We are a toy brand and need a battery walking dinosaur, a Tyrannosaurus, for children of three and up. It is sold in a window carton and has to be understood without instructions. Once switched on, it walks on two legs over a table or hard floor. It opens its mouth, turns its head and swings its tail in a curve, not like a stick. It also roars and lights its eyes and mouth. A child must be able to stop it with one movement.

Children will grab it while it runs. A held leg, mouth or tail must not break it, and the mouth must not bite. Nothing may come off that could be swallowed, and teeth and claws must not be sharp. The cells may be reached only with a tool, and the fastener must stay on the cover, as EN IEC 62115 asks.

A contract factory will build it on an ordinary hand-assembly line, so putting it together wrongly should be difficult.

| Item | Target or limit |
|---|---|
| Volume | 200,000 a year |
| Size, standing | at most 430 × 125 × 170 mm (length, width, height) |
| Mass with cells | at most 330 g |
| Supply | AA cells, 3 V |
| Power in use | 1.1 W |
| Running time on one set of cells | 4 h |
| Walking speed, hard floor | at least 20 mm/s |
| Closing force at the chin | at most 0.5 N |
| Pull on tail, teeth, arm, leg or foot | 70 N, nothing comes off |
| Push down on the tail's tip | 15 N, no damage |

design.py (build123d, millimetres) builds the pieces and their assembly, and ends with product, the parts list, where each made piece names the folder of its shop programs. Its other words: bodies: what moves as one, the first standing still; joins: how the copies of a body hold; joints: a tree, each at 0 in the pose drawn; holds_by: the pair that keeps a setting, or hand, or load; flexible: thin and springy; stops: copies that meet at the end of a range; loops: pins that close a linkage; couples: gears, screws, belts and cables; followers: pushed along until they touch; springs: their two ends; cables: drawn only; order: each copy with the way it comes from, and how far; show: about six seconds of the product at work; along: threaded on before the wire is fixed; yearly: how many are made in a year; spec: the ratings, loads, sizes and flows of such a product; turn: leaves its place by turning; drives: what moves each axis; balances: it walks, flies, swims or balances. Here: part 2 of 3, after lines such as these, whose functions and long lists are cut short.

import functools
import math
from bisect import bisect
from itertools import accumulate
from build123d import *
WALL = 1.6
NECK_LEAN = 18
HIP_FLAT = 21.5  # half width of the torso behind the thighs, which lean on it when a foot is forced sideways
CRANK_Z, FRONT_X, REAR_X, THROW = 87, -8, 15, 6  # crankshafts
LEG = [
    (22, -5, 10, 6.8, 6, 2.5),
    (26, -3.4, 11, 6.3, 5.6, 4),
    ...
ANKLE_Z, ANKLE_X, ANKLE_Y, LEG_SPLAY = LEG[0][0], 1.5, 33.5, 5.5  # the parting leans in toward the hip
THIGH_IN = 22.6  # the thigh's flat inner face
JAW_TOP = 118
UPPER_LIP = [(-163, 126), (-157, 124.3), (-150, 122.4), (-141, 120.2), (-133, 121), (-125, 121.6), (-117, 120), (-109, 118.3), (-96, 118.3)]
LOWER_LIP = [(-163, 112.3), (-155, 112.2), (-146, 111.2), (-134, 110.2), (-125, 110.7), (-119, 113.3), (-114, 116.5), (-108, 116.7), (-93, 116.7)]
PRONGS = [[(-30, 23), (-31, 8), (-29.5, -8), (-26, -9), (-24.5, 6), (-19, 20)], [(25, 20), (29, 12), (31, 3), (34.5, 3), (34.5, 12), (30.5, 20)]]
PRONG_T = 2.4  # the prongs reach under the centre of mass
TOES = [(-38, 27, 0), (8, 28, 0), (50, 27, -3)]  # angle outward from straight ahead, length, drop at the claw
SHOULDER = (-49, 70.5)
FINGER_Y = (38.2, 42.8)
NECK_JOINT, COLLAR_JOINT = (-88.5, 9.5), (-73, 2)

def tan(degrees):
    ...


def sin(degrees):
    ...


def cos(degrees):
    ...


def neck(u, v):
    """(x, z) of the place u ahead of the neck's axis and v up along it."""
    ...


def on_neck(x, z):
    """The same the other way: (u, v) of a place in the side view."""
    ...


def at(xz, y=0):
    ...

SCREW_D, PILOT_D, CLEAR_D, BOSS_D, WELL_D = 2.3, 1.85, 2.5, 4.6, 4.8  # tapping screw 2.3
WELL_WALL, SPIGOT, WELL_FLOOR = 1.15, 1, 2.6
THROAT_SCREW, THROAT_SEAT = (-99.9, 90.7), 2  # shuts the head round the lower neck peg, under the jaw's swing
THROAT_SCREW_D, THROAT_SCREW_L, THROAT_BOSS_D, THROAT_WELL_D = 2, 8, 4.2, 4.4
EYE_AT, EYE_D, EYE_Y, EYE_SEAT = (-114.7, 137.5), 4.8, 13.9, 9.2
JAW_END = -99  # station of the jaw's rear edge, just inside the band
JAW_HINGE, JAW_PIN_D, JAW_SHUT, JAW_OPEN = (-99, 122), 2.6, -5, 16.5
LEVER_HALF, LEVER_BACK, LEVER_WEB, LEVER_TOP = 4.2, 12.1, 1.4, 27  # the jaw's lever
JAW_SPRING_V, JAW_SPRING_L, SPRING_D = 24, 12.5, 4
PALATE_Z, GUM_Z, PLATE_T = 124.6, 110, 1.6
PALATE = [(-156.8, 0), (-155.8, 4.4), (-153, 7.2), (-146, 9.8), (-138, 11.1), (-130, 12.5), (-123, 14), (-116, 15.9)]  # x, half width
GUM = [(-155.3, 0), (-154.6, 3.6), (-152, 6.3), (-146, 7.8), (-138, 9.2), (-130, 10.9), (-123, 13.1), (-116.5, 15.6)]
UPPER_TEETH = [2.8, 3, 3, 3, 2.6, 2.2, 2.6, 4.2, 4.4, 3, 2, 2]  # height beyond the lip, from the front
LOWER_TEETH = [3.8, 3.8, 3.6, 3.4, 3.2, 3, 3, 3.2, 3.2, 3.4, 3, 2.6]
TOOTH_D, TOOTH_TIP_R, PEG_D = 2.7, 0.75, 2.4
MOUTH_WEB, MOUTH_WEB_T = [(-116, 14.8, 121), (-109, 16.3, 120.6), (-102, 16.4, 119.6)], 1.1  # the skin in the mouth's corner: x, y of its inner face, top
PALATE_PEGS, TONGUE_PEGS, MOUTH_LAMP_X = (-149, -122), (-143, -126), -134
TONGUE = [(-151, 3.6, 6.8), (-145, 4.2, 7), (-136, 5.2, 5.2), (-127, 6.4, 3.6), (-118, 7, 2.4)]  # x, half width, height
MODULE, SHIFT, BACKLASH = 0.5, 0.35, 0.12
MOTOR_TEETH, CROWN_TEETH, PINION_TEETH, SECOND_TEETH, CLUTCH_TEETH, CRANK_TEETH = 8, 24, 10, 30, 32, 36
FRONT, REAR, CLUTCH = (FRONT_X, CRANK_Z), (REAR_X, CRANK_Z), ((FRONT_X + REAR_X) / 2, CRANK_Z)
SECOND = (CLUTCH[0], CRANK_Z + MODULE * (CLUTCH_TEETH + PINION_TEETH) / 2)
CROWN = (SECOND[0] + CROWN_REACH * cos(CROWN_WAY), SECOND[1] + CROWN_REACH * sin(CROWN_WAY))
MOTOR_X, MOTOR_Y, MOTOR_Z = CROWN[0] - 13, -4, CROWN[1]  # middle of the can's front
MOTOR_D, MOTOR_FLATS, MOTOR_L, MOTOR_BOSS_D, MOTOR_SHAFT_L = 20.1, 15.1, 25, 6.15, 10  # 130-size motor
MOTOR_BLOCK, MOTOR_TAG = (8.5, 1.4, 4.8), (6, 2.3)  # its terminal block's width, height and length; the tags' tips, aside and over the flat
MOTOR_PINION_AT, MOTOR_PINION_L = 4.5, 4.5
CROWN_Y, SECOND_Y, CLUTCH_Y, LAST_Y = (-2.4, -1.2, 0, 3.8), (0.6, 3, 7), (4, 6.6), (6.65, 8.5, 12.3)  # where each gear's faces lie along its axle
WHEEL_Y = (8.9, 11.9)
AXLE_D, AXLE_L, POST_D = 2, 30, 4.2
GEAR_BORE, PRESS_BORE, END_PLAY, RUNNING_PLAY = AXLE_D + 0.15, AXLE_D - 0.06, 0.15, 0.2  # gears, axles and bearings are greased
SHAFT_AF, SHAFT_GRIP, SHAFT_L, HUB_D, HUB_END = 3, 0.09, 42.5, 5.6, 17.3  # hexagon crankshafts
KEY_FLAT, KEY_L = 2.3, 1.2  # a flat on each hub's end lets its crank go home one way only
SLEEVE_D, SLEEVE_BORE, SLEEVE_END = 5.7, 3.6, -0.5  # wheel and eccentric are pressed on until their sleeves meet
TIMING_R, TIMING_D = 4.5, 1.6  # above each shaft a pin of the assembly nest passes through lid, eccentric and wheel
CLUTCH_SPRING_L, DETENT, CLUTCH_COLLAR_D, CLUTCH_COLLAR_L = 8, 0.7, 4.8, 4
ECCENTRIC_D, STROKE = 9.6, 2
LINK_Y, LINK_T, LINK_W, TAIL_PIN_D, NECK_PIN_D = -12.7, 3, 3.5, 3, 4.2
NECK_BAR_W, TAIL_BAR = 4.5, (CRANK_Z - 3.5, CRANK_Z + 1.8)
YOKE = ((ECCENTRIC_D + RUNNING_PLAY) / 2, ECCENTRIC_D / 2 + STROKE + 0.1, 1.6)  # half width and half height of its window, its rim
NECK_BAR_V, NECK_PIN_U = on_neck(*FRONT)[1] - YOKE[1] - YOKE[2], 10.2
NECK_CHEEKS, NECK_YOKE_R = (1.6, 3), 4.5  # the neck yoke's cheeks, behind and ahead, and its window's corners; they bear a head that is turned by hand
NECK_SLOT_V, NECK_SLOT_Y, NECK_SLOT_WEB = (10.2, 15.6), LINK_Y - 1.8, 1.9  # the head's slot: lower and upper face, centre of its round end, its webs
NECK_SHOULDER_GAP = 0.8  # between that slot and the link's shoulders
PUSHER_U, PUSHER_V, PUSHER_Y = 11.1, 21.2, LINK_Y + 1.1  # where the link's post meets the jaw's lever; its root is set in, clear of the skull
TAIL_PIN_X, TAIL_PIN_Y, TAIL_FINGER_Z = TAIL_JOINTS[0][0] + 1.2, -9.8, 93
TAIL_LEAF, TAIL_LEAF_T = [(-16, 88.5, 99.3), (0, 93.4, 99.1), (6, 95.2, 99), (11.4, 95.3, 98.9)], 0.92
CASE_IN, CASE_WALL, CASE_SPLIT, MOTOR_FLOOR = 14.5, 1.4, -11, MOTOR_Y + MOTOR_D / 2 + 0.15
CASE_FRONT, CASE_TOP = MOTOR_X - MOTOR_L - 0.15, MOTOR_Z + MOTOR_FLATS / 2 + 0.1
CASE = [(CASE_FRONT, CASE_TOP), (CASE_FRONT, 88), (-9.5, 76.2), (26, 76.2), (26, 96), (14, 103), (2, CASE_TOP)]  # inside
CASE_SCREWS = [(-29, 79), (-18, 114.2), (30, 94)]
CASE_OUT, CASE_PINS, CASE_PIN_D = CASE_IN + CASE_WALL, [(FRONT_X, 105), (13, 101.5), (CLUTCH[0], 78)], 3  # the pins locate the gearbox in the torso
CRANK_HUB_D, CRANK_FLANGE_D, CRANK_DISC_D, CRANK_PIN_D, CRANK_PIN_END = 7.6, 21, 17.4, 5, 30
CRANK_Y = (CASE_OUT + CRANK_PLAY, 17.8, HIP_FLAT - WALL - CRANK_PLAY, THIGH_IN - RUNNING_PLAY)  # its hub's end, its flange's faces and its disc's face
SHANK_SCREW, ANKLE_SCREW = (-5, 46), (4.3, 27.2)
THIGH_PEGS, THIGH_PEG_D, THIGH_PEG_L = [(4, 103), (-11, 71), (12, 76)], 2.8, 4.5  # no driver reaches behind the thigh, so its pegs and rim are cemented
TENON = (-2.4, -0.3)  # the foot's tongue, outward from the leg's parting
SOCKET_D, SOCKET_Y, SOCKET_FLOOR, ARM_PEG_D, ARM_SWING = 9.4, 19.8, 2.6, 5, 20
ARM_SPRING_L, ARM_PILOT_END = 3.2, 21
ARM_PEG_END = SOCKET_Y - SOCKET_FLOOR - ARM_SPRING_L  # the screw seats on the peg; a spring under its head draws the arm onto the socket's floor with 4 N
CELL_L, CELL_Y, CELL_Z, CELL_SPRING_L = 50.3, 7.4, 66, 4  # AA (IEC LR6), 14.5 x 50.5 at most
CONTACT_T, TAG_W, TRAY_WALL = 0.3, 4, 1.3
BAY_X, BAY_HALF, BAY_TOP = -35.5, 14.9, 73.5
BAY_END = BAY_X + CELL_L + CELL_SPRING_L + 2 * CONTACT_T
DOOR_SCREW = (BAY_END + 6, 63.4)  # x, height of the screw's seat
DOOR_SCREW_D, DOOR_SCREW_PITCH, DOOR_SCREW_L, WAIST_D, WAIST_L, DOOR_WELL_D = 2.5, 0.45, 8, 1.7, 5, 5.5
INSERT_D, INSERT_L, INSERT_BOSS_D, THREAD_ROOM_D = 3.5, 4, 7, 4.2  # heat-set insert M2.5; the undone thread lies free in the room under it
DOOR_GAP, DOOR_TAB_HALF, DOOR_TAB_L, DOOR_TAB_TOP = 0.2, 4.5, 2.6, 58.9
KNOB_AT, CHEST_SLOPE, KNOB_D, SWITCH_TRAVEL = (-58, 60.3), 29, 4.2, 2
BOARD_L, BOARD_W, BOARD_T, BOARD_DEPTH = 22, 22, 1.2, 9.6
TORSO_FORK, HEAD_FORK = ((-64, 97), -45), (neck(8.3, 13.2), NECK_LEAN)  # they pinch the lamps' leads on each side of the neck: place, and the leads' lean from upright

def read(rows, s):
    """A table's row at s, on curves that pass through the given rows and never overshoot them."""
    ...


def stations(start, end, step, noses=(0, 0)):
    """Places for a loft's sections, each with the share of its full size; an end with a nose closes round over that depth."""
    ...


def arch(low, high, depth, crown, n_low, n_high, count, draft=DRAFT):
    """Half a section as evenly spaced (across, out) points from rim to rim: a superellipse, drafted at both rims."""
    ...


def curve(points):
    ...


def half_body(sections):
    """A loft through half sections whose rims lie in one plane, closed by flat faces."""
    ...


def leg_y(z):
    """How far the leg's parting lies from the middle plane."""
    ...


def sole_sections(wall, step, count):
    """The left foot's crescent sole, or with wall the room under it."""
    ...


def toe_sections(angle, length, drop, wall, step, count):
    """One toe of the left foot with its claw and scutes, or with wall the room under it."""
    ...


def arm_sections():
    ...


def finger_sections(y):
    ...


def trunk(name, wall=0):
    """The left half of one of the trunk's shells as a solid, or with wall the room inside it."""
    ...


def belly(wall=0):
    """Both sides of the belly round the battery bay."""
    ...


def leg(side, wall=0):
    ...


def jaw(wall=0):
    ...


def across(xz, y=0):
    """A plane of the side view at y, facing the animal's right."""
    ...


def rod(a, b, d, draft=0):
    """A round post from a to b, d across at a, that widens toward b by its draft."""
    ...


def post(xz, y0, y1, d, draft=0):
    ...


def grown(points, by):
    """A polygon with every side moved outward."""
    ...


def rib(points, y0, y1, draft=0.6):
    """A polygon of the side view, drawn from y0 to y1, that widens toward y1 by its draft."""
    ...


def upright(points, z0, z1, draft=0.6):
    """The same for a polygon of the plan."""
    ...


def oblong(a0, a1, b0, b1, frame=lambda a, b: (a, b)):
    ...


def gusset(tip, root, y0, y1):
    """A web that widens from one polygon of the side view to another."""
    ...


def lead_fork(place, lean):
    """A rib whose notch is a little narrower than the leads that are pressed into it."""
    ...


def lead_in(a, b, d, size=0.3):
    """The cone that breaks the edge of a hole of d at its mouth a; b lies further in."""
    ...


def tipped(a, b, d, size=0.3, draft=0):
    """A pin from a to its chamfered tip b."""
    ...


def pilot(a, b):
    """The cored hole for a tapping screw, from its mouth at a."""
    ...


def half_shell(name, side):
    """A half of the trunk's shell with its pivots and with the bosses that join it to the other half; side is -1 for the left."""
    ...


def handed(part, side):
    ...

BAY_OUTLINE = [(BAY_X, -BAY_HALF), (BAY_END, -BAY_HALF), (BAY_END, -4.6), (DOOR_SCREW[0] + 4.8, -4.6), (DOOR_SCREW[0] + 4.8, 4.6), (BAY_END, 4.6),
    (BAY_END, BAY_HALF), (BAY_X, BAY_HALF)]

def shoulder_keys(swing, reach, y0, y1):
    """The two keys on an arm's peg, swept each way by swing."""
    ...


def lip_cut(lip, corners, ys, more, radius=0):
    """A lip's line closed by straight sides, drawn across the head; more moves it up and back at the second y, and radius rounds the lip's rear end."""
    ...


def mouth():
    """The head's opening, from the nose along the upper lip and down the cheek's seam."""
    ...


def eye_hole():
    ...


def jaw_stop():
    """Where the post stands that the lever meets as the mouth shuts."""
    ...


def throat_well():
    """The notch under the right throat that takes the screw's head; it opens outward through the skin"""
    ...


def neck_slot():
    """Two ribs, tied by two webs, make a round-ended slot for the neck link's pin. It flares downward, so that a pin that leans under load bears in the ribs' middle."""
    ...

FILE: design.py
def head_half(side):
    seat, (u, v) = LEVER_BACK + LEVER_WEB + JAW_SPRING_L, on_neck(*JAW_HINGE)
    with BuildPart() as fittings:
        add(post(JAW_HINGE, -LEVER_HALF, -30, 3.7, 0.6))
        add(gusset(oblong(u - 1.5, u + 1.5, v - 0.5, v + 0.5, neck), oblong(u - 3.8, u + 11, v - 0.8, v + 0.8, neck), -LEVER_HALF - 0.5, -24))  # webs brace the jaw's pins against a pull
        add(gusset(oblong(u - 0.5, u + 0.5, v - 1.5, v + 1.5, neck), oblong(u - 0.8, u + 0.8, v - 3, v + 8, neck), -LEVER_HALF - 0.5, -24))
        add(post(EYE_AT, -EYE_SEAT, -30, EYE_D + 2.6, 0.6))
        add([rib(oblong(x - 2.6, x + 2.6, PALATE_Z + PLATE_T + 0.16, PALATE_Z + PLATE_T + 1.4), 0, -30) for x in PALATE_PEGS])  # ledges over the palate
        add(rib(oblong(seat - 4, seat + 1.1, JAW_SPRING_V - 3.2, JAW_SPRING_V + 3.2, neck), 0, -30))  # the spring's pocket
        add(rib(oblong(seat - 6, seat - 0.25, JAW_SPRING_V - 1.85, JAW_SPRING_V + 1.85, neck), -24, 1), mode=Mode.SUBTRACT)
        add(rib(oblong(seat - 4, seat + 0.5, JAW_SPRING_V - 0.5, JAW_SPRING_V + 0.5, neck), -SPRING_D / 2 - 0.1, -30))
        if side < 0:
            add(neck_slot())
        else:
            add([post(jaw_stop(), 0, -30, 2.4, 0.6), lead_fork(*HEAD_FORK)])
        add([post(THROAT_SCREW, 0, -30, THROAT_BOSS_D, 0.6), rib(oblong(2.4, on_neck(*THROAT_SCREW)[0], -24, -17.3, neck), 0, -30)])  # the boss, tied to the pivot's pad
        add(trunk("head", WALL / 2), mode=Mode.INTERSECT)
    with BuildPart() as head:
        add(half_shell("head", side))
        add([fittings.part, tipped(at(JAW_HINGE, -LEVER_HALF - 1), at(JAW_HINGE, -2), JAW_PIN_D)])
        add([mouth(), eye_hole(), *(rod((x, 0, PALATE_Z), (x, 0, PALATE_Z + 4), PEG_D + 0.15) for x in PALATE_PEGS)], mode=Mode.SUBTRACT)
        if side < 0:
            add(post(THROAT_SCREW, 0.5, THROAT_SEAT - THROAT_SCREW_L - 2, 0.8 * THROAT_SCREW_D + 0.04, -0.55), mode=Mode.SUBTRACT)
        else:
            add(throat_well().fuse(post(THROAT_SCREW, 1, -THROAT_SEAT - 1, THROAT_SCREW_D + RUNNING_PLAY)), mode=Mode.SUBTRACT)
    return handed(head.part, side)


def make_head_left():
    return head_half(-1)


def make_head_right():
    return head_half(1)


def jaw_trim(ys=(-30, 30)):
    """What is cut off the jaw: all above the lower lip, and all behind its rear edge."""
    end = (NECK_JOINT[0] - JAW_END) * cos(NECK_LEAN)
    return [lip_cut(LOWER_LIP, [(LOWER_LIP[-1][0], 125), (LOWER_LIP[0][0], 125)], ys, 0), rib(oblong(-40, end, -40, LEVER_TOP, neck), -50, 50, 0)]


def lever_channel(top=LEVER_TOP + 1):
    return rib(oblong(0, LEVER_BACK, -30, top, neck), -LEVER_HALF - 0.6, LEVER_HALF + 0.6, 0)


def mouth_web(side):
    """The skin that closes the corner of the mouth: it stands on the jaw and slides inside the upper lip."""
    def outline(x, y, top):
        flare = (top - 95) * tan(0.6)
        return Wire.make_polygon([(x, side * b, z) for b, z in ((y, top), (y + MOUTH_WEB_T, top), (y + MOUTH_WEB_T + flare, 95), (y - flare, 95))])
    return Solid.make_loft([outline(*row) for row in MOUTH_WEB], ruled=True) & upright(oblong(MOUTH_WEB[0][0] + 0.4, MOUTH_WEB[-1][0] - 0.4, -25, 25), 122, 94)


def make_jaw():
    with BuildPart() as lever:  # a channel section that rises from the throat and carries the hinge
        add(rib([neck(LEVER_BACK - 1, -19), neck(LEVER_BACK - 1, LEVER_TOP), neck(16.5, LEVER_TOP), neck(18.6, 13), neck(21.5, -19)], -8, 8, 0))
        add(upright(oblong(-125, -80, -LEVER_HALF - 0.19, LEVER_HALF + 0.19), 88, 140, -0.6), mode=Mode.INTERSECT)
        add(upright(oblong(-125, -80, -1.75, 1.75), 90, 140) & rib(oblong(LEVER_BACK + LEVER_WEB, 30, -20, 40, neck), -5, 5, 0), mode=Mode.SUBTRACT)
        add(post(JAW_HINGE, -6, 6, JAW_PIN_D + 0.2), mode=Mode.SUBTRACT)
        add([mouth_web(side) for side in (-1, 1)])
        add(jaw(WALL / 2) + Solid.make_box(60, 50, 40, Plane((-130, -25, JAW_TOP - 0.5))), mode=Mode.INTERSECT)
    with BuildPart() as bosses:
        add([rod((x, 0, GUM_Z - PLATE_T), (x, 0, 95), 4.4, 0.6) for x in TONGUE_PEGS])
        add([rod((x, 0, GUM_Z), (x, 0, 103), PEG_D + 0.22, -0.55) for x in TONGUE_PEGS], mode=Mode.SUBTRACT)
        add(jaw(WALL / 2), mode=Mode.INTERSECT)
    with BuildPart() as part:
        add(jaw())
        add(jaw(WALL), mode=Mode.SUBTRACT)
        add(jaw_trim(), mode=Mode.SUBTRACT)
        add([lever.part, bosses.part])
        add(lever_channel(), mode=Mode.SUBTRACT)
        add(rib([neck(LEVER_BACK + 0.5, 15), neck(PUSHER_U, 17.5), neck(PUSHER_U, LEVER_TOP), neck(LEVER_BACK + 0.5, LEVER_TOP)], -0.7, 0.7, 0))  # what the pusher bears on
    return part.part


def tooth_row(outline, z, way, lip, heights):
    """A plate shaped to the mouth, with a row of blunt teeth round its edge; way is 1 if they point up."""
    edge = Edge.make_spline([Vector(x, y, z) for x, y in (*((x, -y) for x, y in outline[:0:-1]), *outline)])
    roots = Edge.make_spline([edge @ (k / 60) + (edge % (k / 60)).cross(Vector(0, 0, 1)) * (TOOTH_D / 2 + 0.2) for k in range(61)])
    with BuildPart() as row:
        extrude(Face(Wire([edge, Edge.make_line(edge @ 1, edge @ 0)])), PLATE_T, dir=(0, 0, -way))
        for k, high in enumerate(heights):
            spot = roots @ (0.5 + (k + 0.5) / (len(heights) + 0.15) / 2)
            length, r = way * (read(lip, spot.X)[0] - z) + high, TOOTH_D / 2 * (0.72 + 0.07 * high)
            with BuildSketch(Plane.XZ, mode=Mode.PRIVATE) as tooth:
                with BuildLine():
                    Polyline((0.2, way * length), (0, way * length), (0, -way * 0.5), (r, -way * 0.5), (r - 0.1, way * (length - 0.8 * high)))
                    RadiusArc((r - 0.1, way * (length - 0.8 * high)), (TOOTH_TIP_R, way * (length - 0.5)), -way * 3 * high)
                    RadiusArc((TOOTH_TIP_R, way * (length - 0.5)), (0.2, way * length), -way * TOOTH_TIP_R)
                make_face()
            with Locations((spot.X, spot.Y, z), (spot.X, -spot.Y, z)):
                add(Solid.revolve(tooth.sketch.face(), 360, Axis.Z))
    return row.part


def make_upper_teeth():
    with BuildPart() as teeth:
        add(tooth_row(PALATE, PALATE_Z, -1, UPPER_LIP, UPPER_TEETH))
        add([tipped((x, 0, PALATE_Z + 1), (x, 0, PALATE_Z + PLATE_T + 2), PEG_D) for x in PALATE_PEGS])
        with Locations((MOUTH_LAMP_X, 0, PALATE_Z)):
            Cylinder(2.55, 6, mode=Mode.SUBTRACT)  # 5 mm LED
    return teeth.part


def make_lower_teeth():
    with BuildPart() as teeth:
        add(tooth_row(GUM, GUM_Z, 1, LOWER_LIP, LOWER_TEETH))
        with Locations(*[(x, 0, GUM_Z) for x in TONGUE_PEGS]):
            Cylinder(PEG_D / 2 + 0.06, 6, mode=Mode.SUBTRACT)
    return teeth.part


def make_tongue():
    sections = []
    for x, share in stations(TONGUE[0][0], TONGUE[-1][0], 2, (4, 2)):
        half, high = read(TONGUE, x)
        points = arch(-half * share, half * share, high * (0.5 + 0.5 * share), 0, 2.6, 2.6, 16, 6)
        points = [(y, w and w - 0.6 * share ** 4 * math.exp(-y * y)) for y, w in points]  # the furrow down its middle
        sections.append([(x - math.copysign(tan(8), x + 135) * w * (1 - share), y, GUM_Z + w) for y, w in points])
    with BuildPart() as tongue:
        add(half_body(sections))
        add([tipped((x, 0, GUM_Z + 0.5), (x, 0, GUM_Z - 4.4), PEG_D) for x in TONGUE_PEGS])
    return tongue.part


def make_eye():
    """A clear lens whose flange seats inside the head; a 3 mm LED sits in its back."""
    r, reach = EYE_D / 2, EYE_Y - EYE_SEAT
    with BuildPart() as eye:
        with BuildSketch(Plane.XZ):
            with BuildLine():
                Polyline((r - 0.05, reach), (r, 0), (r + 0.8, 0), (r + 0.8, -1), (1.58, -1), (1.52, reach - 0.7), (0.7, reach), (0, reach),
                    (0, reach + 1.7))
                RadiusArc((0, reach + 1.7), (r - 0.05, reach), 2.6)
            make_face()
        revolve(axis=Axis.Z)
    return eye.part


# ---------------------------------------------------------------- tail
def tail_leaf(way, rows):
    """The leaf ahead of (way -1) or behind the link's pin. It wags the tail with 0.2 N, and gives way at under 3 N when the tail is forced."""
    def section(y, low, high):
        face = TAIL_PIN_D / 2 + 0.02 + (y + TAIL_PIN_Y) * tan(0.52)
        back = face + TAIL_LEAF_T + 2 * (TAIL_LEAF[-1][0] - y) * tan(0.52)
        return Wire.make_polygon([at(p, y) for p in oblong(TAIL_PIN_X + way * face, TAIL_PIN_X + way * back, low, high)])
    return Solid.make_loft([section(*row) for row in rows], ruled=True)


def tail_half(number, side):
    name = f"tail {number}"
    with BuildPart() as tail:
        add(half_shell(name, side))
        if (number, side) == (1, 1):
            add([tail_leaf(way, TAIL_LEAF[:2]) & trunk(name, WALL / 2) for way in (-1, 1)])
            add([tail_leaf(way, TAIL_LEAF[1:]) for way in (-1, 1)])
    return handed(tail.part, side)


def make_tail_root_left():
    return tail_half(1, -1)


def make_tail_root_right():
    return tail_half(1, 1)


def make_tail_second_left():
    return tail_half(2, -1)


def make_tail_second_right():
    return tail_half(2, 1)


def make_tail_third_left():
    return tail_half(3, -1)


def make_tail_third_right():
    return tail_half(3, 1)


def make_tail_tip_left():
    return tail_half(4, -1)


def make_tail_tip_right():
    return tail_half(4, 1)


# ---------------------------------------------------------------- legs, feet and arms
def leg_point(xz, w):
    """The point w outward from the left leg's parting."""
    return xz[0], -leg_y(xz[1]) - w, xz[1]


def leg_post(xz, w0, w1, d, draft=0):
    return rod(leg_point(xz, w0), leg_point(xz, w1), d, draft)


LEG_SCREWS = [(SHANK_SCREW, -0.5, -0.5), (ANKLE_SCREW, *TENON)]  # place, and where the inner and outer bosses end
SCREW_SEAT = -3.7


def leg_outer(side):
    with BuildPart() as bosses:
        add([leg_post(p, face, 16, BOSS_D, 0.6) for p, _, face in LEG_SCREWS])
        add([leg_post(p, 0.3, 16, THIGH_PEG_D + 2.3, 0.6) for p in THIGH_PEGS])
        add([leg_post(p, 0, THIGH_PEG_L + 0.5, THIGH_PEG_D + 0.1, -0.55) for p in THIGH_PEGS], mode=Mode.SUBTRACT)
        add(leg(1, WALL / 2), mode=Mode.INTERSECT)
    with BuildPart() as outer:
        add(leg(1))
        add(leg(1, WALL), mode=Mode.SUBTRACT)
        add(bosses.part)
        add([pilot(leg_point(p, -1), leg_point(p, 4.85)) for p, *_ in LEG_SCREWS], mode=Mode.SUBTRACT)
    return handed(outer.part, side)


def leg_holes():
    """What the cavity's pins form in the inner leg: screw wells and the bearings for the crank pins."""
    return [*(leg_post(p, SCREW_SEAT, -10, WELL_D, 0.6).fuse(leg_post(p, 1, SCREW_SEAT - 1, CLEAR_D)) for p, *_ in LEG_SCREWS),
        *(post(p, -THIGH_IN + 0.5, -CRANK_PIN_END - 1, CRANK_PIN_D + RUNNING_PLAY - 0.03,
                0.55).fuse(lead_in(at(p, -THIGH_IN), at(p, -30), CRANK_PIN_D + 0.2, 0.4)) for p in (FRONT, REAR))]


def leg_inner(side):
    parting = Plane(leg_point((0, ANKLE_Z), 0), z_dir=(0, cos(LEG_SPLAY), -sin(LEG_SPLAY)))
    with BuildPart() as bosses:
        add([leg_post(p, face, -12, WELL_D + 2 * WELL_WALL, 0.6) for p, face, _ in LEG_SCREWS])
        add([leg_post(p, 0.1, -12, THIGH_PEG_D + 0.5, 0.6) for p in THIGH_PEGS])
        add(leg(-1, WALL / 2), mode=Mode.INTERSECT)
        add([post(p, RUNNING_PLAY - CRANK_PIN_END, -THIGH_IN - 1.2, CRANK_PIN_D + 2.8, 0.6) for p in (FRONT, REAR)])  # long bearings keep the leg from leaning
    with BuildPart() as dewclaw:
        add(rod(leg_point((7.5, 40), 0), leg_point((14.2, 23.5), 0), 7, -8.5))
        split(bisect_by=parting, keep=Keep.TOP)
    with BuildPart() as inner:
        add([leg(-1), dewclaw.part])
        add(leg(-1, WALL), mode=Mode.SUBTRACT)
        add([bosses.part, *(tipped(leg_point(p, 0), leg_point(p, THIGH_PEG_L), THIGH_PEG_D, draft=0.55) for p in THIGH_PEGS)])
        add(leg_holes(), mode=Mode.SUBTRACT)
    return handed(inner.part, side)


def make_left_leg_outer():
    return leg_outer(-1)


def make_right_leg_outer():
    return leg_outer(1)


def make_left_leg_inner():
    return leg_inner(-1)


def make_right_leg_inner():
    return leg_inner(1)


def instep(wall):
    """The mound that the toes spread from, or with wall the room under it."""
    front, back, outer, inner = LEG[0][1:5]
    rings = [(-wall, 3), (9, 1.8), (16, 0.8), (ANKLE_Z - wall, 0)]
    return Solid.make_loft([Wire([Edge.make_ellipse((back - front) / 2 + more - wall, (outer + inner) / 2 + more - wall,
                Plane(((front + back) / 2, -ANKLE_Y, z)))]) for z, more in rings])


@functools.cache
def foot_body(wall=0):
    with BuildPart() as body:
        add(half_body(sole_sections(wall, 2, 16)))
        add(instep(wall))
        for toe in TOES:
            add(half_body(toe_sections(*toe, wall, 1.5 if wall else 0.6, 20)))
    return body.part


def foot(side):
    x, z = ANKLE_SCREW
    with BuildPart() as part:
        add(foot_body())
        add([upright([(a, -b) for a, b in prong], 0, PRONG_T, -12) for prong in PRONGS])
        add(foot_body(WALL), mode=Mode.SUBTRACT)
        tenon = lambda high, front, more: Wire.make_polygon([(*p, high)
                for p in oblong(x - front, x + 2.8 + more, -leg_y(z) - TENON[1] - more, -leg_y(z) - TENON[0] + more)])
        add(Solid.make_loft([tenon(ANKLE_Z - 1, 5.5, 0.04), tenon(z + 3.4, 2.4, -0.06)], ruled=True))  # the tongue that the leg's halves clamp
        add(leg_post(ANKLE_SCREW, -4, 4, CLEAR_D), mode=Mode.SUBTRACT)
    return handed(part.part, side)


def make_left_foot():
    return foot(-1)


def make_right_foot():
    return foot(1)


def limb(sections):
    return Solid.make_loft([Wire([curve(upper), curve(lower[::-1])]) for upper, lower in sections])


def arm(side):
    with BuildPart() as part:
        add(limb(arm_sections()))
        for y in FINGER_Y:
            add(limb(finger_sections(y)))
        add([post(SHOULDER, -SOCKET_Y, -23.5, 7.2), tipped(at(SHOULDER, -SOCKET_Y - 1), at(SHOULDER, -ARM_PEG_END), ARM_PEG_D),
                *shoulder_keys(0, 4.15, -SOCKET_Y - 1, SOCKET_FLOOR - SOCKET_Y - 0.2)])
        add(post(SHOULDER, 1 - ARM_PEG_END, -ARM_PILOT_END, PILOT_D), mode=Mode.SUBTRACT)
    return handed(part.part, side)


def make_left_arm():
    return arm(-1)


def make_right_arm():
    return arm(1)


# ---------------------------------------------------------------- gearbox
def from_front_shaft(u, v):
    return neck(on_neck(*FRONT)[0] + u, on_neck(*FRONT)[1] + v)


def case_outline(wall):
    return grown(CASE, wall)


def link_ways():
    """The notches in the lid's rim that the two links slide in."""
    neck_way, tail_way = oblong(-60, -30, NECK_BAR_V - 0.1, NECK_BAR_V + NECK_BAR_W + 0.1, neck), oblong(24, 30, TAIL_BAR[0] - 0.1, TAIL_BAR[1] + 0.1)
    return [rib(way, -CASE_IN + 0.15, CASE_SPLIT + 1) for way in (neck_way, tail_way)]


def case_pins(side):
    return [tipped(at(p, side * (CASE_OUT - 0.5)), at(p, side * (HIP_FLAT - WALL - 0.6)), CASE_PIN_D, draft=0.55) for p in CASE_PINS]


def axle_holes(side):
    """Two axles stand still in their holes; the clutch's turns in its own."""
    return [post(p, side * (AXLE_L / 2 + END_PLAY), -5 * side, AXLE_D + play, 0.55) for p, play in ((CROWN, 0.02), (SECOND, 0.02), (CLUTCH, 0.1))]


def make_gearbox_lid():
    rim = YOKE[1] + YOKE[2] + 0.1
    with BuildPart() as lid:
        add(rib(case_outline(CASE_WALL), CASE_SPLIT, -CASE_OUT, -0.6))
        add([post(p, CASE_SPLIT, CASE_SPLIT - 1.6, 6) for p in CASE_SCREWS])
        add([rib(CASE, CASE_SPLIT, -CASE_IN, -0.6), *link_ways()], mode=Mode.SUBTRACT)
        add(case_pins(-1))
        add([post(p, y - END_PLAY, -CASE_IN - 0.5, POST_D - 0.2, 0.6) for p, y in ((CROWN, CROWN_Y[0]), (SECOND, SECOND_Y[0]))])
        add(post(CLUTCH, CLUTCH_Y[0] - CLUTCH_SPRING_L - CLUTCH_COLLAR_L - END_PLAY, -CASE_IN - 0.5, POST_D, 0.6))
        guides = [*(oblong(11, 15, a, b, from_front_shaft) for a, b in ((-rim - 1.9, -rim), (NECK_BAR_W + 0.25 - rim, NECK_BAR_W + 1.6 - rim))),
            *(oblong(REAR_X - 2, REAR_X + 2, CRANK_Z + a, CRANK_Z + b) for a, b in ((-rim - 2.4, -rim), (rim, rim + 1.4)))]
        add([rib(g, CASE_SPLIT, -CASE_IN - 0.5) for g in guides])
        add([rib(oblong(MOTOR_X - back, MOTOR_X - back + 1.2, MOTOR_Z - 6, MOTOR_Z + 6), CASE_SPLIT, -CASE_IN - 0.5) for back in (5, 18)])  # saddles for the motor
        add(rod((MOTOR_X, MOTOR_Y, MOTOR_Z), (MOTOR_X - 19, MOTOR_Y, MOTOR_Z), MOTOR_D + 0.04) & rib(oblong(-50, 0, MOTOR_Z - 7, MOTOR_Z + 7), -15, 0,
                0), mode=Mode.SUBTRACT)
        add([*axle_holes(-1), *(post(p, -25, -12, HUB_D + RUNNING_PLAY) for p in (FRONT, REAR)), *(post(p, -14, -10, CLEAR_D) for p in CASE_SCREWS),
                *(post((x, z + TIMING_R), -25, -12, TIMING_D) for x, z in (FRONT, REAR))], mode=Mode.SUBTRACT)
    return lid.part


def tub_body(wall, past=0):
    """The tub, shallow over the motor and deep over the gears; with a wall of 0, its room."""
    with BuildPart() as body:
        add(rib(case_outline(wall), CASE_SPLIT - past, CASE_IN + wall, -0.6))
        add(rib(oblong(-60, MOTOR_X - 0.1 - wall, 70, 120), MOTOR_FLOOR + wall, 30), mode=Mode.SUBTRACT)
    return body.part


def motor_window():
    """The notch in the tub's front and top for the motor's rear bearing and terminals."""
    front, back, low = CASE_FRONT - 3, CASE_FRONT + MOTOR_BLOCK[2] + 0.5, MOTOR_Z - 3.9
    return rib([(front, low), (CASE_FRONT + 1, low), (CASE_FRONT + 1, CASE_TOP - 1), (back, CASE_TOP - 1), (back, CASE_TOP + 3),
            (front, CASE_TOP + 3)], MOTOR_Y + MOTOR_TAG[0] + 1, CASE_SPLIT - 1)


def make_gearbox_tub():
    with BuildPart() as cradle:
        add(rib(oblong(MOTOR_X + 0.15, MOTOR_X + 1.2, MOTOR_Z - 9, CASE_TOP + 0.5), CASE_SPLIT, CASE_IN + 0.5))  # bulkhead for the motor's front
        add(rib(oblong(MOTOR_X - 0.7, MOTOR_X + 0.6, MOTOR_Z - 8.5, CASE_TOP + 0.5), MOTOR_FLOOR + 0.2, CASE_IN + 0.5))
        add(rib(oblong(CASE_FRONT - 0.5, MOTOR_X + 0.6, MOTOR_Z - MOTOR_FLATS / 2 - 1.2, MOTOR_Z - MOTOR_FLATS / 2 - 0.2), CASE_SPLIT,
                MOTOR_FLOOR + 0.6))
        add([rod((MOTOR_X - 1, MOTOR_Y, MOTOR_Z), (MOTOR_X + 3, MOTOR_Y, MOTOR_Z), MOTOR_BOSS_D + 0.1),
                rib(oblong(MOTOR_X - 0.5, MOTOR_X + 3, MOTOR_Z - MOTOR_BOSS_D / 2 - 0.07, MOTOR_Z + MOTOR_BOSS_D / 2 + 0.07), MOTOR_Y,
                    CASE_SPLIT - 1)], mode=Mode.SUBTRACT)
    with BuildPart() as tub:
        add(tub_body(CASE_WALL))
        add([post(p, CASE_SPLIT, CASE_SPLIT + 7.5, BOSS_D + 1.2, -0.6) for p in CASE_SCREWS])
        add([tub_body(0, 1), motor_window()], mode=Mode.SUBTRACT)
        add([cradle.part, *case_pins(1)])
        add([post(p, y + END_PLAY, CASE_IN + 0.5, POST_D - 0.2, 0.6)
                for p, y in ((CROWN, CROWN_Y[-1]), (SECOND, SECOND_Y[-1]), (CLUTCH, LAST_Y[-1]))])
        add([post(p, WHEEL_Y[1] + END_PLAY, CASE_IN + 0.5, HUB_D + 2.8, 1) for p in (FRONT, REAR)])
        add([*axle_holes(1), *(post(p, CASE_IN, 11, HUB_D + RUNNING_PLAY, 0.6).fuse(post(p, 25, 14, HUB_D + RUNNING_PLAY)) for p in (FRONT, REAR)),
                *(post(p, -12, 0, PILOT_D - 0.08, 0.55) for p in CASE_SCREWS)], mode=Mode.SUBTRACT)
        add([lead_in(at(p, WHEEL_Y[1] + END_PLAY), at(p, 20), HUB_D + RUNNING_PLAY + 0.05) for p in (FRONT, REAR)], mode=Mode.SUBTRACT)
    return tub.part

# Gears, cranks and eccentrics turn about their own z, which runs along the product's y.
def gear_face(teeth, shift):
    """Involute teeth of 20 degrees, the first of them on the x axis."""
    pitch = MODULE * teeth / 2
    base, root, tip = pitch * cos(20), pitch + MODULE * (shift - 1.25), pitch + MODULE * (shift + (0.8 if shift > 0 else 0.95))
    involute = lambda r: math.degrees(math.tan(t := math.acos(min(base / r, 1))) - t)
    half = lambda r: math.degrees((MODULE * (math.pi / 2 + 2 * shift * tan(20)) - BACKLASH / 2) / (2 * pitch)) + involute(pitch) - involute(r)
    start = max(base, root + 0.1)
    spot = lambda r, k, way: Vector(r * cos(a := 360 * k / teeth + way * half(max(r, start))), r * sin(a))
    edges = []
    for k in range(teeth):
        for way in (-1, 1):
            edges += [Edge.make_line(spot(root, k, way), spot(start, k, way)),
                Edge.make_three_point_arc(*(spot(r, k, way) for r in (start, (start + tip) / 2, tip)))]
        edges += [Edge.make_line(spot(tip, k, -1), spot(tip, k, 1)), Edge.make_line(spot(root, k, 1), spot(root, k + 1, -1))]
    return Face(Wire(edges))


def teeth_between(teeth, shift, z0, z1):
    return Solid.extrude(gear_face(teeth, shift).moved(Pos(0, 0, z0)), (0, 0, z1 - z0))


def turned(z0, z1, d, x=0, y=0):
    return Solid.make_cylinder(d / 2, z1 - z0, Plane((x, y, z0)))


def hexagon(z0, z1, across_flats):
    return upright([(across_flats / 2 / cos(30) * cos(t), across_flats / 2 / cos(30) * sin(t)) for t in range(0, 360, 60)], z0, z1, 0)


def make_motor_pinion():
    with BuildPart() as pinion:
        add(teeth_between(MOTOR_TEETH, SHIFT, 0, MOTOR_PINION_L))
        add([turned(-1, 6, PRESS_BORE), lead_in((0, 0, 0), (0, 0, 1), PRESS_BORE, 0.15)], mode=Mode.SUBTRACT)
    return pinion.part


def make_crown_gear():
    tips, face, back, end = CROWN_Y
    pitch = MODULE * CROWN_TEETH / 2
    with BuildPart() as crown:
        add([turned(face, back, 2 * pitch + 1.8), turned(tips, face, 3.8), teeth_between(PINION_TEETH, SHIFT, back, end)])
        with BuildSketch(Plane.YZ.offset(pitch - 0.3), mode=Mode.PRIVATE) as tooth:
            Polygon((-0.13, tips), (0.13, tips), (0.5, face), (-0.5, face), align=None)
        with PolarLocations(0, CROWN_TEETH):
            add(Solid.extrude(tooth.sketch.face(), (1.1, 0, 0)))
        add(turned(tips - 1, end + 1, GEAR_BORE), mode=Mode.SUBTRACT)
    return crown.part


def make_second_gear():
    start, step, end = SECOND_Y
    with BuildPart() as gear:
        add([teeth_between(SECOND_TEETH, -SHIFT, start, step), teeth_between(PINION_TEETH, SHIFT, step, end)])
        add([turned(start - 1, end + 1, GEAR_BORE), turned(start - 1, start + 1.1, 10.8) - turned(start - 1, start + 1.1, 4.6)], mode=Mode.SUBTRACT)
    return gear.part


def detents(z, more):
    """Four ridges across the clutch's face; they ride out of their grooves at about 35 N mm, which is 0.11 N m at the cranks."""
    ridge = Face(Wire.make_polygon([(1.9 - more, y, z + h)
                for y, h in ((-0.75 - more, -0.1), (0.75 + more, -0.1), (0.2 + more, DETENT + more), (-0.2 - more, DETENT + more))]))
    return [Solid.extrude(ridge, (2 + 2 * more, 0, 0)).rotate(Axis.Z, 90 * k) for k in range(4)]


def make_clutch_gear():
    start, end = CLUTCH_Y
    with BuildPart() as gear:
        add([teeth_between(CLUTCH_TEETH, -SHIFT, start, end), *(d.rotate(Axis.Z, PHASES["last"] - PHASES["clutch"]) for d in detents(end, 0))])
        add([turned(start - 1, end + 1, GEAR_BORE), turned(start - 1, start + 1.1, 11.8) - turned(start - 1, start + 1.1, 4.6)], mode=Mode.SUBTRACT)
    return gear.part


def make_clutch_pinion():
    start, step, end = LAST_Y
    with BuildPart() as pinion:
        add([turned(start, step, 9.6), teeth_between(PINION_TEETH, SHIFT, step, end)])
        add([turned(start - 1, end + 1, PRESS_BORE), lead_in((0, 0, start), (0, 0, end), PRESS_BORE, 0.2), *detents(CLUTCH_Y[1], 0.02)], mode=Mode.SUBTRACT)
    return pinion.part


def make_clutch_collar():
    """Pinion and collar are pressed on their axle against the stops of a nest; between them the spring and the loose gear are held ready."""
    with BuildPart() as collar:
        add(rod((0, 0, 0), (0, 0, -CLUTCH_COLLAR_L), CLUTCH_COLLAR_D, -0.6))
        add([turned(-CLUTCH_COLLAR_L - 1, 1, PRESS_BORE), lead_in((0, 0, 0), (0, 0, -1), PRESS_BORE, 0.2)], mode=Mode.SUBTRACT)
    return collar.part


def hub(start, way):
    """The journal of a wheel (way 1) or an eccentric, with the flat on its end that keys the crank."""
    return tipped((0, 0, start), (0, 0, way * HUB_END), HUB_D - 0.02, 0.2) - upright(oblong(-4, 4, -4, -KEY_FLAT), way * (HUB_END - KEY_L), way * (HUB_END + 1), 0)


def sleeve(start):
    return rod((0, 0, start), (0, 0, SLEEVE_END), SLEEVE_D, -0.55)


def shaft_bore(start, way):
    """The hexagon through a wheel or an eccentric, the round relief in its sleeve, and the hole for the timing pin."""
    return [hexagon(start - way, way * (HUB_END + 1), SHAFT_AF - SHAFT_GRIP), rod((0, 0, start), (0, 0, start + way * 0.5), SLEEVE_BORE, -45),
        rod((0, 0, start), (0, 0, SLEEVE_END - way), SLEEVE_BORE, 0.55), turned(-HUB_END, HUB_END, TIMING_D, 0, -TIMING_R)]


def make_crank_wheel():
    start, end = WHEEL_Y
    with BuildPart() as wheel:
        add([teeth_between(CRANK_TEETH, -SHIFT, start, end), hub(end, 1), sleeve(start)])
        add([*shaft_bore(start, 1), turned(start - 1, start + 1.4, 13.4) - turned(start - 1, start + 1.4, 6.2)], mode=Mode.SUBTRACT)
    return wheel.part


def eccentric(lean):
    """Its throw stands square to its link while the cranks are level."""
    x, y, back = STROKE * sin(lean), -STROKE * cos(lean), CASE_SPLIT + 0.05
    with BuildPart() as part:
        add([hub(LINK_Y, -1), turned(END_PLAY - CASE_IN, back, ECCENTRIC_D, x, y), turned(back, back + 1, ECCENTRIC_D + 2, x, y), sleeve(back + 1)])
        add([*shaft_bore(back + 1, -1), turned(END_PLAY - CASE_IN + 1.2, 0, 2.6, 0, -TIMING_R)], mode=Mode.SUBTRACT)
    return part.part


def make_neck_eccentric():
    return eccentric(NECK_LEAN)


def make_tail_eccentric():
    return eccentric(0)


def make_crankshaft():
    with BuildPart() as shaft:
        with BuildSketch():
            RegularPolygon(SHAFT_AF / 2, 6, major_radius=False)
        extrude(amount=SHAFT_L / 2, both=True)
    return shaft.part


def make_crank():
    """A disc that turns in the flank. Its flange lies behind the wall, so that it cannot leave the shaft once the torso is shut."""
    start, back, front, face = CRANK_Y
    with BuildPart() as crank:
        add([turned(back, front, CRANK_FLANGE_D), turned(front, face, CRANK_DISC_D)])
        add(turned(back - 1, face - 1.7, CRANK_DISC_D - 3.2), mode=Mode.SUBTRACT)
        add([rod((0, 0, start), (0, 0, face - 1), CRANK_HUB_D, 0.6), turned(back, face - 1, CRANK_PIN_D + 0.2, THROW),
                tipped((THROW, 0, face - 1), (THROW, 0, CRANK_PIN_END), CRANK_PIN_D)])
        add(turned(start - 1, HUB_END, HUB_D + 0.1) - upright(oblong(-4, 4, -4, -KEY_FLAT - 0.05), start - 2, face, 0), mode=Mode.SUBTRACT)
        add([hexagon(start, face - 0.9, SHAFT_AF - SHAFT_GRIP), lead_in((0, 0, HUB_END), (0, 0, face), SHAFT_AF + 0.3, 0.3),
                pilot((THROW, 0, CRANK_PIN_END + 0.5), (THROW, 0, face - 2)), turned(back - 1, face - 1.7, 2.6, THROW)], mode=Mode.SUBTRACT)
    return crank.part


def flat_link(points):
    """A link's outline, one link thick."""
    return rib(points, LINK_Y - LINK_T / 2, LINK_Y + LINK_T / 2, 0)


def yoke(frame, cheek):
    """The window that an eccentric runs in, and the rim round it; the cheeks take its push."""
    wide, high, rim = YOKE
    return flat_link(oblong(-wide - cheek, wide + cheek, -high - rim, high + rim, frame)) - flat_link(oblong(-wide, wide, -high, high, frame))


def make_neck_link():
    """Its pin rocks the head; the post on the pin's top pushes the jaw open. If the mouth is held shut, the long bar bends through the stroke."""
    wide, high, rim = YOKE
    start, r = on_neck(*FRONT)[0] + wide + 0.5, NECK_PIN_D / 2
    back, front = PUSHER_U - NECK_PIN_D - 0.1, NECK_PIN_U + r + 0.1
    under, over = NECK_SLOT_V[0] - NECK_SHOULDER_GAP, NECK_SLOT_V[1] + NECK_SHOULDER_GAP
    with BuildPart() as link:
        add(flat_link(oblong(-wide - NECK_CHEEKS[0], wide + NECK_CHEEKS[1], -high - rim, high + rim, from_front_shaft)))
        with BuildSketch(across(FRONT, LINK_Y)):
            RectangleRounded(2 * wide, 2 * high, NECK_YOKE_R, rotation=NECK_LEAN)
        extrude(amount=LINK_T, both=True, mode=Mode.SUBTRACT)
        add(flat_link([neck(start, NECK_BAR_V), neck(NECK_PIN_U - 4, NECK_BAR_V), neck(front, NECK_BAR_V + 4), neck(front, under), neck(back, under),
                    neck(NECK_PIN_U - 8, NECK_BAR_V + NECK_BAR_W), neck(start, NECK_BAR_V + NECK_BAR_W)]))
        add(rod(at(neck(NECK_PIN_U, under - 1.6), LINK_Y), at(neck(NECK_PIN_U, over + 1.2), LINK_Y), NECK_PIN_D - 0.04))
        add(flat_link(oblong(back, front, over, PUSHER_V - 2.4, neck)))
        add(rib([neck(back, 17.2), neck(front, 17.2), neck(front, PUSHER_V), neck(PUSHER_U, PUSHER_V + r + 0.1), neck(back, PUSHER_V + r + 0.1)],
                PUSHER_Y, PUSHER_Y + 2.7, 0))
        add(post(neck(PUSHER_U - r + 0.08, PUSHER_V), PUSHER_Y + 1, 3.5, NECK_PIN_D - 0.02, -0.55))
    return link.part


def make_tail_link():
    x, low, high = TAIL_PIN_X, TAIL_FINGER_Z - LINK_W / 2, TAIL_FINGER_Z + LINK_W / 2
    start, (bottom, top) = REAR_X + YOKE[0] + 0.5, TAIL_BAR
    with BuildPart() as link:
        add(yoke(lambda a, b: (REAR_X + a, CRANK_Z + b), 2.1))
        add(flat_link([(start, bottom), (34.5, bottom), (42, low), (x - 10, low), (x - 10, high), (38.5, high), (32.5, top), (start, top)]))
        add(rib(oblong(x - 15, x - 10, low, high), LINK_Y, TAIL_PIN_Y, 0))  # the step in to the finger
        add(rib(oblong(x - 15, x, low, high), TAIL_PIN_Y - LINK_T / 2, TAIL_PIN_Y + LINK_T / 2, 0))
        add(tipped((x, TAIL_PIN_Y, low), (x, TAIL_PIN_Y, high + 4.2), TAIL_PIN_D - 0.04))
    return link.part


# ---------------------------------------------------------------- battery bay and switch
TAG_PLACES = [(BAY_X, -CELL_Y, 1), (BAY_X, CELL_Y, 1), (BAY_END, 0, -1)]  # x of the wall, y, the way the contact faces
CONTACT_HALF, BRIDGE_HALF = 4.5, CELL_Y + 3.6
INSERT_Z = DOOR_SCREW[1] + WAIST_L - 0.2
BRIDGE_SEAT, STAKE_Z, STAKE_H, STAKE_EAR = BAY_TOP - 0.8, BAY_TOP + 0.3, 0.8, 0.5  # the bridge's tag is staked in a recess of the roof


def make_battery_tray():
    bay, top = oblong(BAY_X, BAY_END, -BAY_HALF, BAY_HALF), BAY_TOP + TRAY_WALL
    x, boss = DOOR_SCREW[0], DOOR_SCREW[1] + WALL
    with BuildPart() as tray:
        add(upright(grown(bay, TRAY_WALL), top, 50))
        add(upright(bay, BAY_TOP, 49), mode=Mode.SUBTRACT)
        add(belly(WALL + 0.25), mode=Mode.INTERSECT)
        add([rod((x, 0, top), (x, 0, boss), INSERT_BOSS_D, 0.6), upright(oblong(BAY_END + 0.7, x, -0.6, 0.6), top, boss)])  # boss for the door screw's insert
        add(upright(oblong(BAY_X + 9, BAY_END - 9, -0.5, 0.5), BAY_TOP - 3.6, BAY_TOP + 0.5, 3))  # rib between the cells
        for (a, y, way), half in zip(TAG_PLACES, (CONTACT_HALF, CONTACT_HALF, BRIDGE_HALF)):  # lips that grip a contact's edges, and keep a reversed cell's flat end off it
            add([upright(oblong(a - way * 0.5, a + way * 1.1, y + edge * (half - 0.6), y + edge * (half + 1.1)), BAY_TOP - 3, BAY_TOP + 0.5, 0)
                    for edge in (-1, 1)])
            add(upright(oblong(a, a + way * (CONTACT_T - 0.02), y - half + 0.03, y + half - 0.03), BAY_TOP - 4, BAY_TOP, 0), mode=Mode.SUBTRACT)
        add(upright(oblong(BAY_END - 2.2, BAY_END + 0.5, -4, 4), BRIDGE_SEAT, BAY_TOP + 0.5))
        add([rod((x, 0, INSERT_Z), (x, 0, boss - 1), THREAD_ROOM_D, 0.6), turned(boss, INSERT_Z + INSERT_L, INSERT_D, x),
                rod((x, 0, INSERT_Z), (x, 0, top - 1.3), INSERT_D - 0.4, -0.6)], mode=Mode.SUBTRACT)
        add(upright(oblong(BAY_END - 1.2, BAY_END + 0.3, -3, 3), STAKE_Z, top + 1), mode=Mode.SUBTRACT)
        add([upright(oblong(a, a + way, y - TAG_W / 2 + 0.03, y + TAG_W / 2 - 0.03), BRIDGE_SEAT - 0.1, top + 1, 0) for a, y, way in TAG_PLACES],
            mode=Mode.SUBTRACT)
        add(upright(oblong(BAY_X - 3, BAY_X + 1, -DOOR_TAB_HALF - 0.6, DOOR_TAB_HALF + 0.6), DOOR_TAB_TOP + 0.4, 50), mode=Mode.SUBTRACT)  # room for the door's tab
    return tray.part


def door_outline():
    return upright(grown(BAY_OUTLINE, -DOOR_GAP - 0.1), 48, 70)


def door_well(hole):
    x, seat = DOOR_SCREW
    return rod((x, 0, seat), (x, 0, 50), DOOR_WELL_D, 0.6).fuse(rod((x, 0, seat - 1), (x, 0, seat + 4), hole))


def make_battery_door(hole=DOOR_SCREW_D):
    """The hole above the well is tapped M2.5, and is drawn at the thread's full size."""
    x, seat = DOOR_SCREW
    with BuildPart() as lugs:
        add([rod((x, 0, seat + WALL), (x, 0, 50), DOOR_WELL_D + 2 * WELL_WALL, 0.6),
                upright(oblong(BAY_X - 1, BAY_X + 2.4, -DOOR_TAB_HALF - 0.2, DOOR_TAB_HALF + 0.2), DOOR_TAB_TOP, 50) & door_outline()])
        add([upright(oblong(a - 0.5, a + 0.5, -11, 11), CELL_Z - 7.45, 50) for a in (BAY_X + 12, BAY_END - 13)])  # ribs that keep the cells up on their contacts
        add(belly(WALL / 2), mode=Mode.INTERSECT)
    with BuildPart() as tab:  # it hooks over the belly's wall, and its underside follows that wall with DOOR_GAP of play
        add(rib([(BAY_X + 1, 50), (BAY_X + 1, DOOR_TAB_TOP), (BAY_X, DOOR_TAB_TOP), (BAY_X - DOOR_TAB_L, DOOR_TAB_TOP - 0.7), (BAY_X - DOOR_TAB_L, 50)],
                -DOOR_TAB_HALF, DOOR_TAB_HALF, 0))
        add(belly(WALL + DOOR_GAP), mode=Mode.INTERSECT)
    with BuildPart() as door:
        add(belly())
        add(door_outline(), mode=Mode.INTERSECT)
        add(belly(WALL), mode=Mode.SUBTRACT)
        add([lugs.part, tab.part])
        add(door_well(hole), mode=Mode.SUBTRACT)
    return door.part


CONTACT_H, CONTACT_CORNER, TAG_TOP, TAG_HOLE = 8, 0.3, BAY_TOP + TRAY_WALL + 3.4 - CELL_Z, 1.2
CELL_HOLE, BRIDGE_HOLE = (0, TAG_TOP - 1.6), (0, 3)


def contact_outline(half, shoulder, tag):
    """A plate about the cells' axis, with a tag that wedges in the tray's roof; tag is the right half of the tag's end."""
    right = [(half, -CONTACT_H / 2), (half, shoulder - CELL_Z), (TAG_W / 2, shoulder - CELL_Z), *tag]
    return [*right, *((-a, b) for a, b in right[::-1] if a)]


BRIDGE_TOP = STAKE_Z + STAKE_H - CELL_Z
CELL_CONTACT, BRIDGE_BLANK = contact_outline(CONTACT_HALF, BAY_TOP, [(TAG_W / 2, TAG_TOP)]), contact_outline(BRIDGE_HALF, BRIDGE_SEAT,
    [(TAG_W / 2, BRIDGE_TOP)])
BRIDGE_STAKED = contact_outline(BRIDGE_HALF, BRIDGE_SEAT,
    [(TAG_W / 2, BRIDGE_TOP - STAKE_H), (TAG_W / 2 + STAKE_EAR, BRIDGE_TOP - STAKE_H + 0.1), (TAG_W / 2 + STAKE_EAR, BRIDGE_TOP), (1.2, BRIDGE_TOP),
        (0, BRIDGE_TOP - 0.6)])


def contact(outline, hole, sharp_above=math.inf):
    with BuildPart() as plate:
        with BuildSketch() as blank:
            Polygon(*outline, align=None)
            fillet([corner for corner in blank.vertices() if corner.Y < sharp_above], CONTACT_CORNER)
            with Locations(hole):
                Circle(TAG_HOLE / 2, mode=Mode.SUBTRACT)
        extrude(amount=CONTACT_T)
    return plate.part


def make_cell_contact():
    return contact(CELL_CONTACT, CELL_HOLE)


def make_bridge_contact():
    """A wedge punch spreads the tag's end over the roof."""
    return contact(BRIDGE_STAKED, BRIDGE_HOLE, STAKE_Z - CELL_Z - 0.1)


def coil(outer, wire, length):
    with BuildPart() as spring:
        with BuildSketch():
            Circle(outer / 2)
            Circle(outer / 2 - wire, mode=Mode.SUBTRACT)
        extrude(amount=length)
    return spring.part


SPRINGS = {"clutch": (SPRING_D, 0.45, CLUTCH_SPRING_L, 12, 6), "jaw": (SPRING_D, 0.3, JAW_SPRING_L, 17.5, 11), "arm": (6.7, 0.5, ARM_SPRING_L, 7, 2),
    "cell": (4.6, 0.45, CELL_SPRING_L, 7, 3)}  # outside, wire, fitted and free length, coils


def make_clutch_spring():
    return coil(*SPRINGS["clutch"][:3])


def make_jaw_spring():
    return coil(*SPRINGS["jaw"][:3])


def make_arm_spring():
    return coil(*SPRINGS["arm"][:3])


def make_cell_spring():
    return coil(*SPRINGS["cell"][:3])


# The board, the switch and its knob stand on the board's face, with z out through the chest.
def make_sound_board():
    with BuildPart() as board:
        with BuildSketch():
            Rectangle(BOARD_L, BOARD_W)
            with Locations(*SWITCH_PINS):
                Circle(0.45, mode=Mode.SUBTRACT)
            with Locations(*SWITCH_LEGS):
                Circle(0.7, mode=Mode.SUBTRACT)
            with Locations(*WIRE_PADS.values()):
                Circle(0.4, mode=Mode.SUBTRACT)
        extrude(amount=BOARD_T)
    return board.part


SWITCH_PINS, SWITCH_LEGS, SWITCH_H, LEVER_X, LEVER_Y, LEVER_H = [(-2, 0), (0, 0), (2, 0)], [(-4.1, 0), (4.1, 0)], 4.5, 2, 1.5, 4
WIRE_PADS = {"lamp+": (-6.6, -8.8), "lamp-": (-4.4, -8.8), "speaker+": (1.6, -8.8), "speaker-": (3.8, -8.8), "motor+": (-4.4, 8.8),
    "motor-": (-2.2, 8.8), "cells+": (0, 8.8), "cells-": (2.2, 8.8)}


def make_switch_knob():
    cap, tip = BOARD_T + SWITCH_H + 0.3, BOARD_T + BOARD_DEPTH + 3.2
    with BuildPart() as knob:
        with BuildSketch(Plane.XY.offset(cap)):
            RectangleRounded(9, 6, 1.5)  # covers the slot from inside
        extrude(amount=1.1)
        add(rod((0, 0, cap + 1), (0, 0, tip), KNOB_D, -0.6))
        fillet(knob.edges().group_by(Axis.Z)[-1], 1.2)
        add(upright(oblong(-LEVER_X / 2 + 0.02, LEVER_X / 2 - 0.02, -LEVER_Y / 2 + 0.02, LEVER_Y / 2 - 0.02), cap - 1, BOARD_T + SWITCH_H + LEVER_H,
                0), mode=Mode.SUBTRACT)
    return knob.part


# ---------------------------------------------------------------- bought parts
def make_switch_body():
    with BuildPart() as body:
        with Locations((0, 0, SWITCH_H / 2)):
            Box(8.6, 4.4, SWITCH_H)
        with Locations((0, 0, SWITCH_H)):
            Box(LEVER_X + SWITCH_TRAVEL, LEVER_Y + 0.2, 2, mode=Mode.SUBTRACT)
        with Locations(*[(x, y, -1.2) for x, y in SWITCH_PINS]):
            Box(0.6, 0.4, 4)
        with Locations(*[(x, y, -1) for x, y in SWITCH_LEGS]):
            Box(0.3, 1.1, 4)
    return body.part


def make_switch_lever():
    with BuildPart() as lever:
        with Locations((0, 0, SWITCH_H - 0.95)):
            Box(LEVER_X, LEVER_Y, LEVER_H + 0.95, align=(Align.CENTER, Align.CENTER, Align.MIN))
    return lever.part


def make_motor():
    """130-size motor: the can's front lies on z = 0, its flats face y, and its terminals stand on the upper flat."""
    (wide, high, long), flat = MOTOR_BLOCK, MOTOR_FLATS / 2
    with BuildPart() as motor:
        with BuildSketch():
            Circle(MOTOR_D / 2)
            Rectangle(MOTOR_D + 1, MOTOR_FLATS, mode=Mode.INTERSECT)
        extrude(amount=-MOTOR_L)
        fillet(motor.faces().sort_by(Axis.Z)[-1].edges(), 0.9)
        add(turned(0, 1.7, MOTOR_BOSS_D))
        with BuildSketch(Plane.XY.offset(-MOTOR_L)):  # rear bearing, with its flat
            Circle(5)
            with Locations((0, 2 - flat)):
                Rectangle(12, 4, mode=Mode.SUBTRACT)
        extrude(amount=-2.3)
        with Locations((0, flat, long / 2 - MOTOR_L)):
            Box(wide, 2 * high, long)
        with BuildSketch(Plane.XY.offset(long / 2 - MOTOR_L)):
            Polygon((wide / 2 - 0.5, flat + high - 0.5), (MOTOR_TAG[0], flat + MOTOR_TAG[1] - 0.25), (MOTOR_TAG[0], flat + MOTOR_TAG[1]),
                (wide / 2 - 0.5, flat + high - 0.25), align=None)
            mirror(about=Plane.YZ)
        extrude(amount=1, both=True)
        add(turned(-MOTOR_L - 3, 2, 2.04), mode=Mode.SUBTRACT)
    return motor.part


def make_motor_shaft():
    return tipped((0, 0, MOTOR_SHAFT_L - 38), (0, 0, MOTOR_SHAFT_L), 2, 0.2)


SPEAKER_D = 28  # outside diameter
SPEAKER_H = 5  # depth over all
SPEAKER_RIM = 2  # width of the gasket on the rim
SPEAKER_RIM_H = 0.6  # gasket thickness
SPEAKER_TRAY = 2.6  # basket depth, gasket's face to floor
SPEAKER_FLOOR = 22  # diameter of the basket's floor
SPEAKER_CUP = 13.5  # magnet cup diameter
SPEAKER_VENT = 2.2  # vents in the floor


def make_speaker_basket():
    a, b, g = SPEAKER_D / 2 - SPEAKER_RIM - 0.8, SPEAKER_FLOOR / 2, -SPEAKER_RIM_H
    with BuildPart() as basket:
        with BuildSketch(Plane.XZ):  # 0.5 mm sheet, pressed to a tray with a flat rim
            with BuildLine():
                Polyline((0, -SPEAKER_TRAY), (b, -SPEAKER_TRAY), (a, g), (SPEAKER_D / 2, g), (SPEAKER_D / 2, g - 0.5), (a + 0.5, g - 0.5),
                    (b + 0.4, -SPEAKER_TRAY - 0.5), (0, -SPEAKER_TRAY - 0.5), close=True)
            make_face()
        revolve(axis=Axis.Z)
        with PolarLocations((SPEAKER_CUP + SPEAKER_FLOOR) / 4, 6):
            Cylinder(SPEAKER_VENT / 2, 100, mode=Mode.SUBTRACT)
        with Locations((0, 0, -SPEAKER_H)):
            Cylinder(SPEAKER_CUP / 2, SPEAKER_H - SPEAKER_TRAY, align=(Align.CENTER, Align.CENTER, Align.MIN))  # the magnet in its cup
        fillet(basket.edges().group_by(Axis.Z)[0], 0.5)
    return basket.part


def make_speaker_cone():
    a, g, c = SPEAKER_D / 2 - SPEAKER_RIM, -SPEAKER_RIM_H, SPEAKER_CUP * 0.36
    roll, low = 0.07 * SPEAKER_D, -SPEAKER_TRAY + 0.6
    with BuildPart() as cone:
        with BuildSketch(Plane.XZ):  # rim, roll, cone and dome: one curve drawn twice, 0.25 mm apart
            with BuildLine():
                for up in (0, 0.25):
                    Line((a - 0.02, g + up), (a - 0.8, g + up))
                    ThreePointArc((a - 0.8, g + up), (a - 0.8 - roll / 2, g + up + 0.1 * roll), (a - 0.8 - roll, g + up))
                    Line((a - 0.8 - roll, g + up), (c, low + up))
                    ThreePointArc((c, low + up), (c / 2, low + up + 0.19 * c), (0, low + up + 0.25 * c))
                Line((a - 0.02, g), (a - 0.02, g + 0.25))
                Line((0, low + 0.25 * c), (0, low + 0.25 * c + 0.25))
            make_face()
        revolve(axis=Axis.Z)
    return cone.part


def make_speaker_gasket():
    with BuildPart() as gasket:
        Cylinder(SPEAKER_D / 2, SPEAKER_RIM_H, align=(Align.CENTER, Align.CENTER, Align.MAX))
        Cylinder(SPEAKER_D / 2 - SPEAKER_RIM, SPEAKER_RIM_H, align=(Align.CENTER, Align.CENTER, Align.MAX), mode=Mode.SUBTRACT)
    return gasket.part
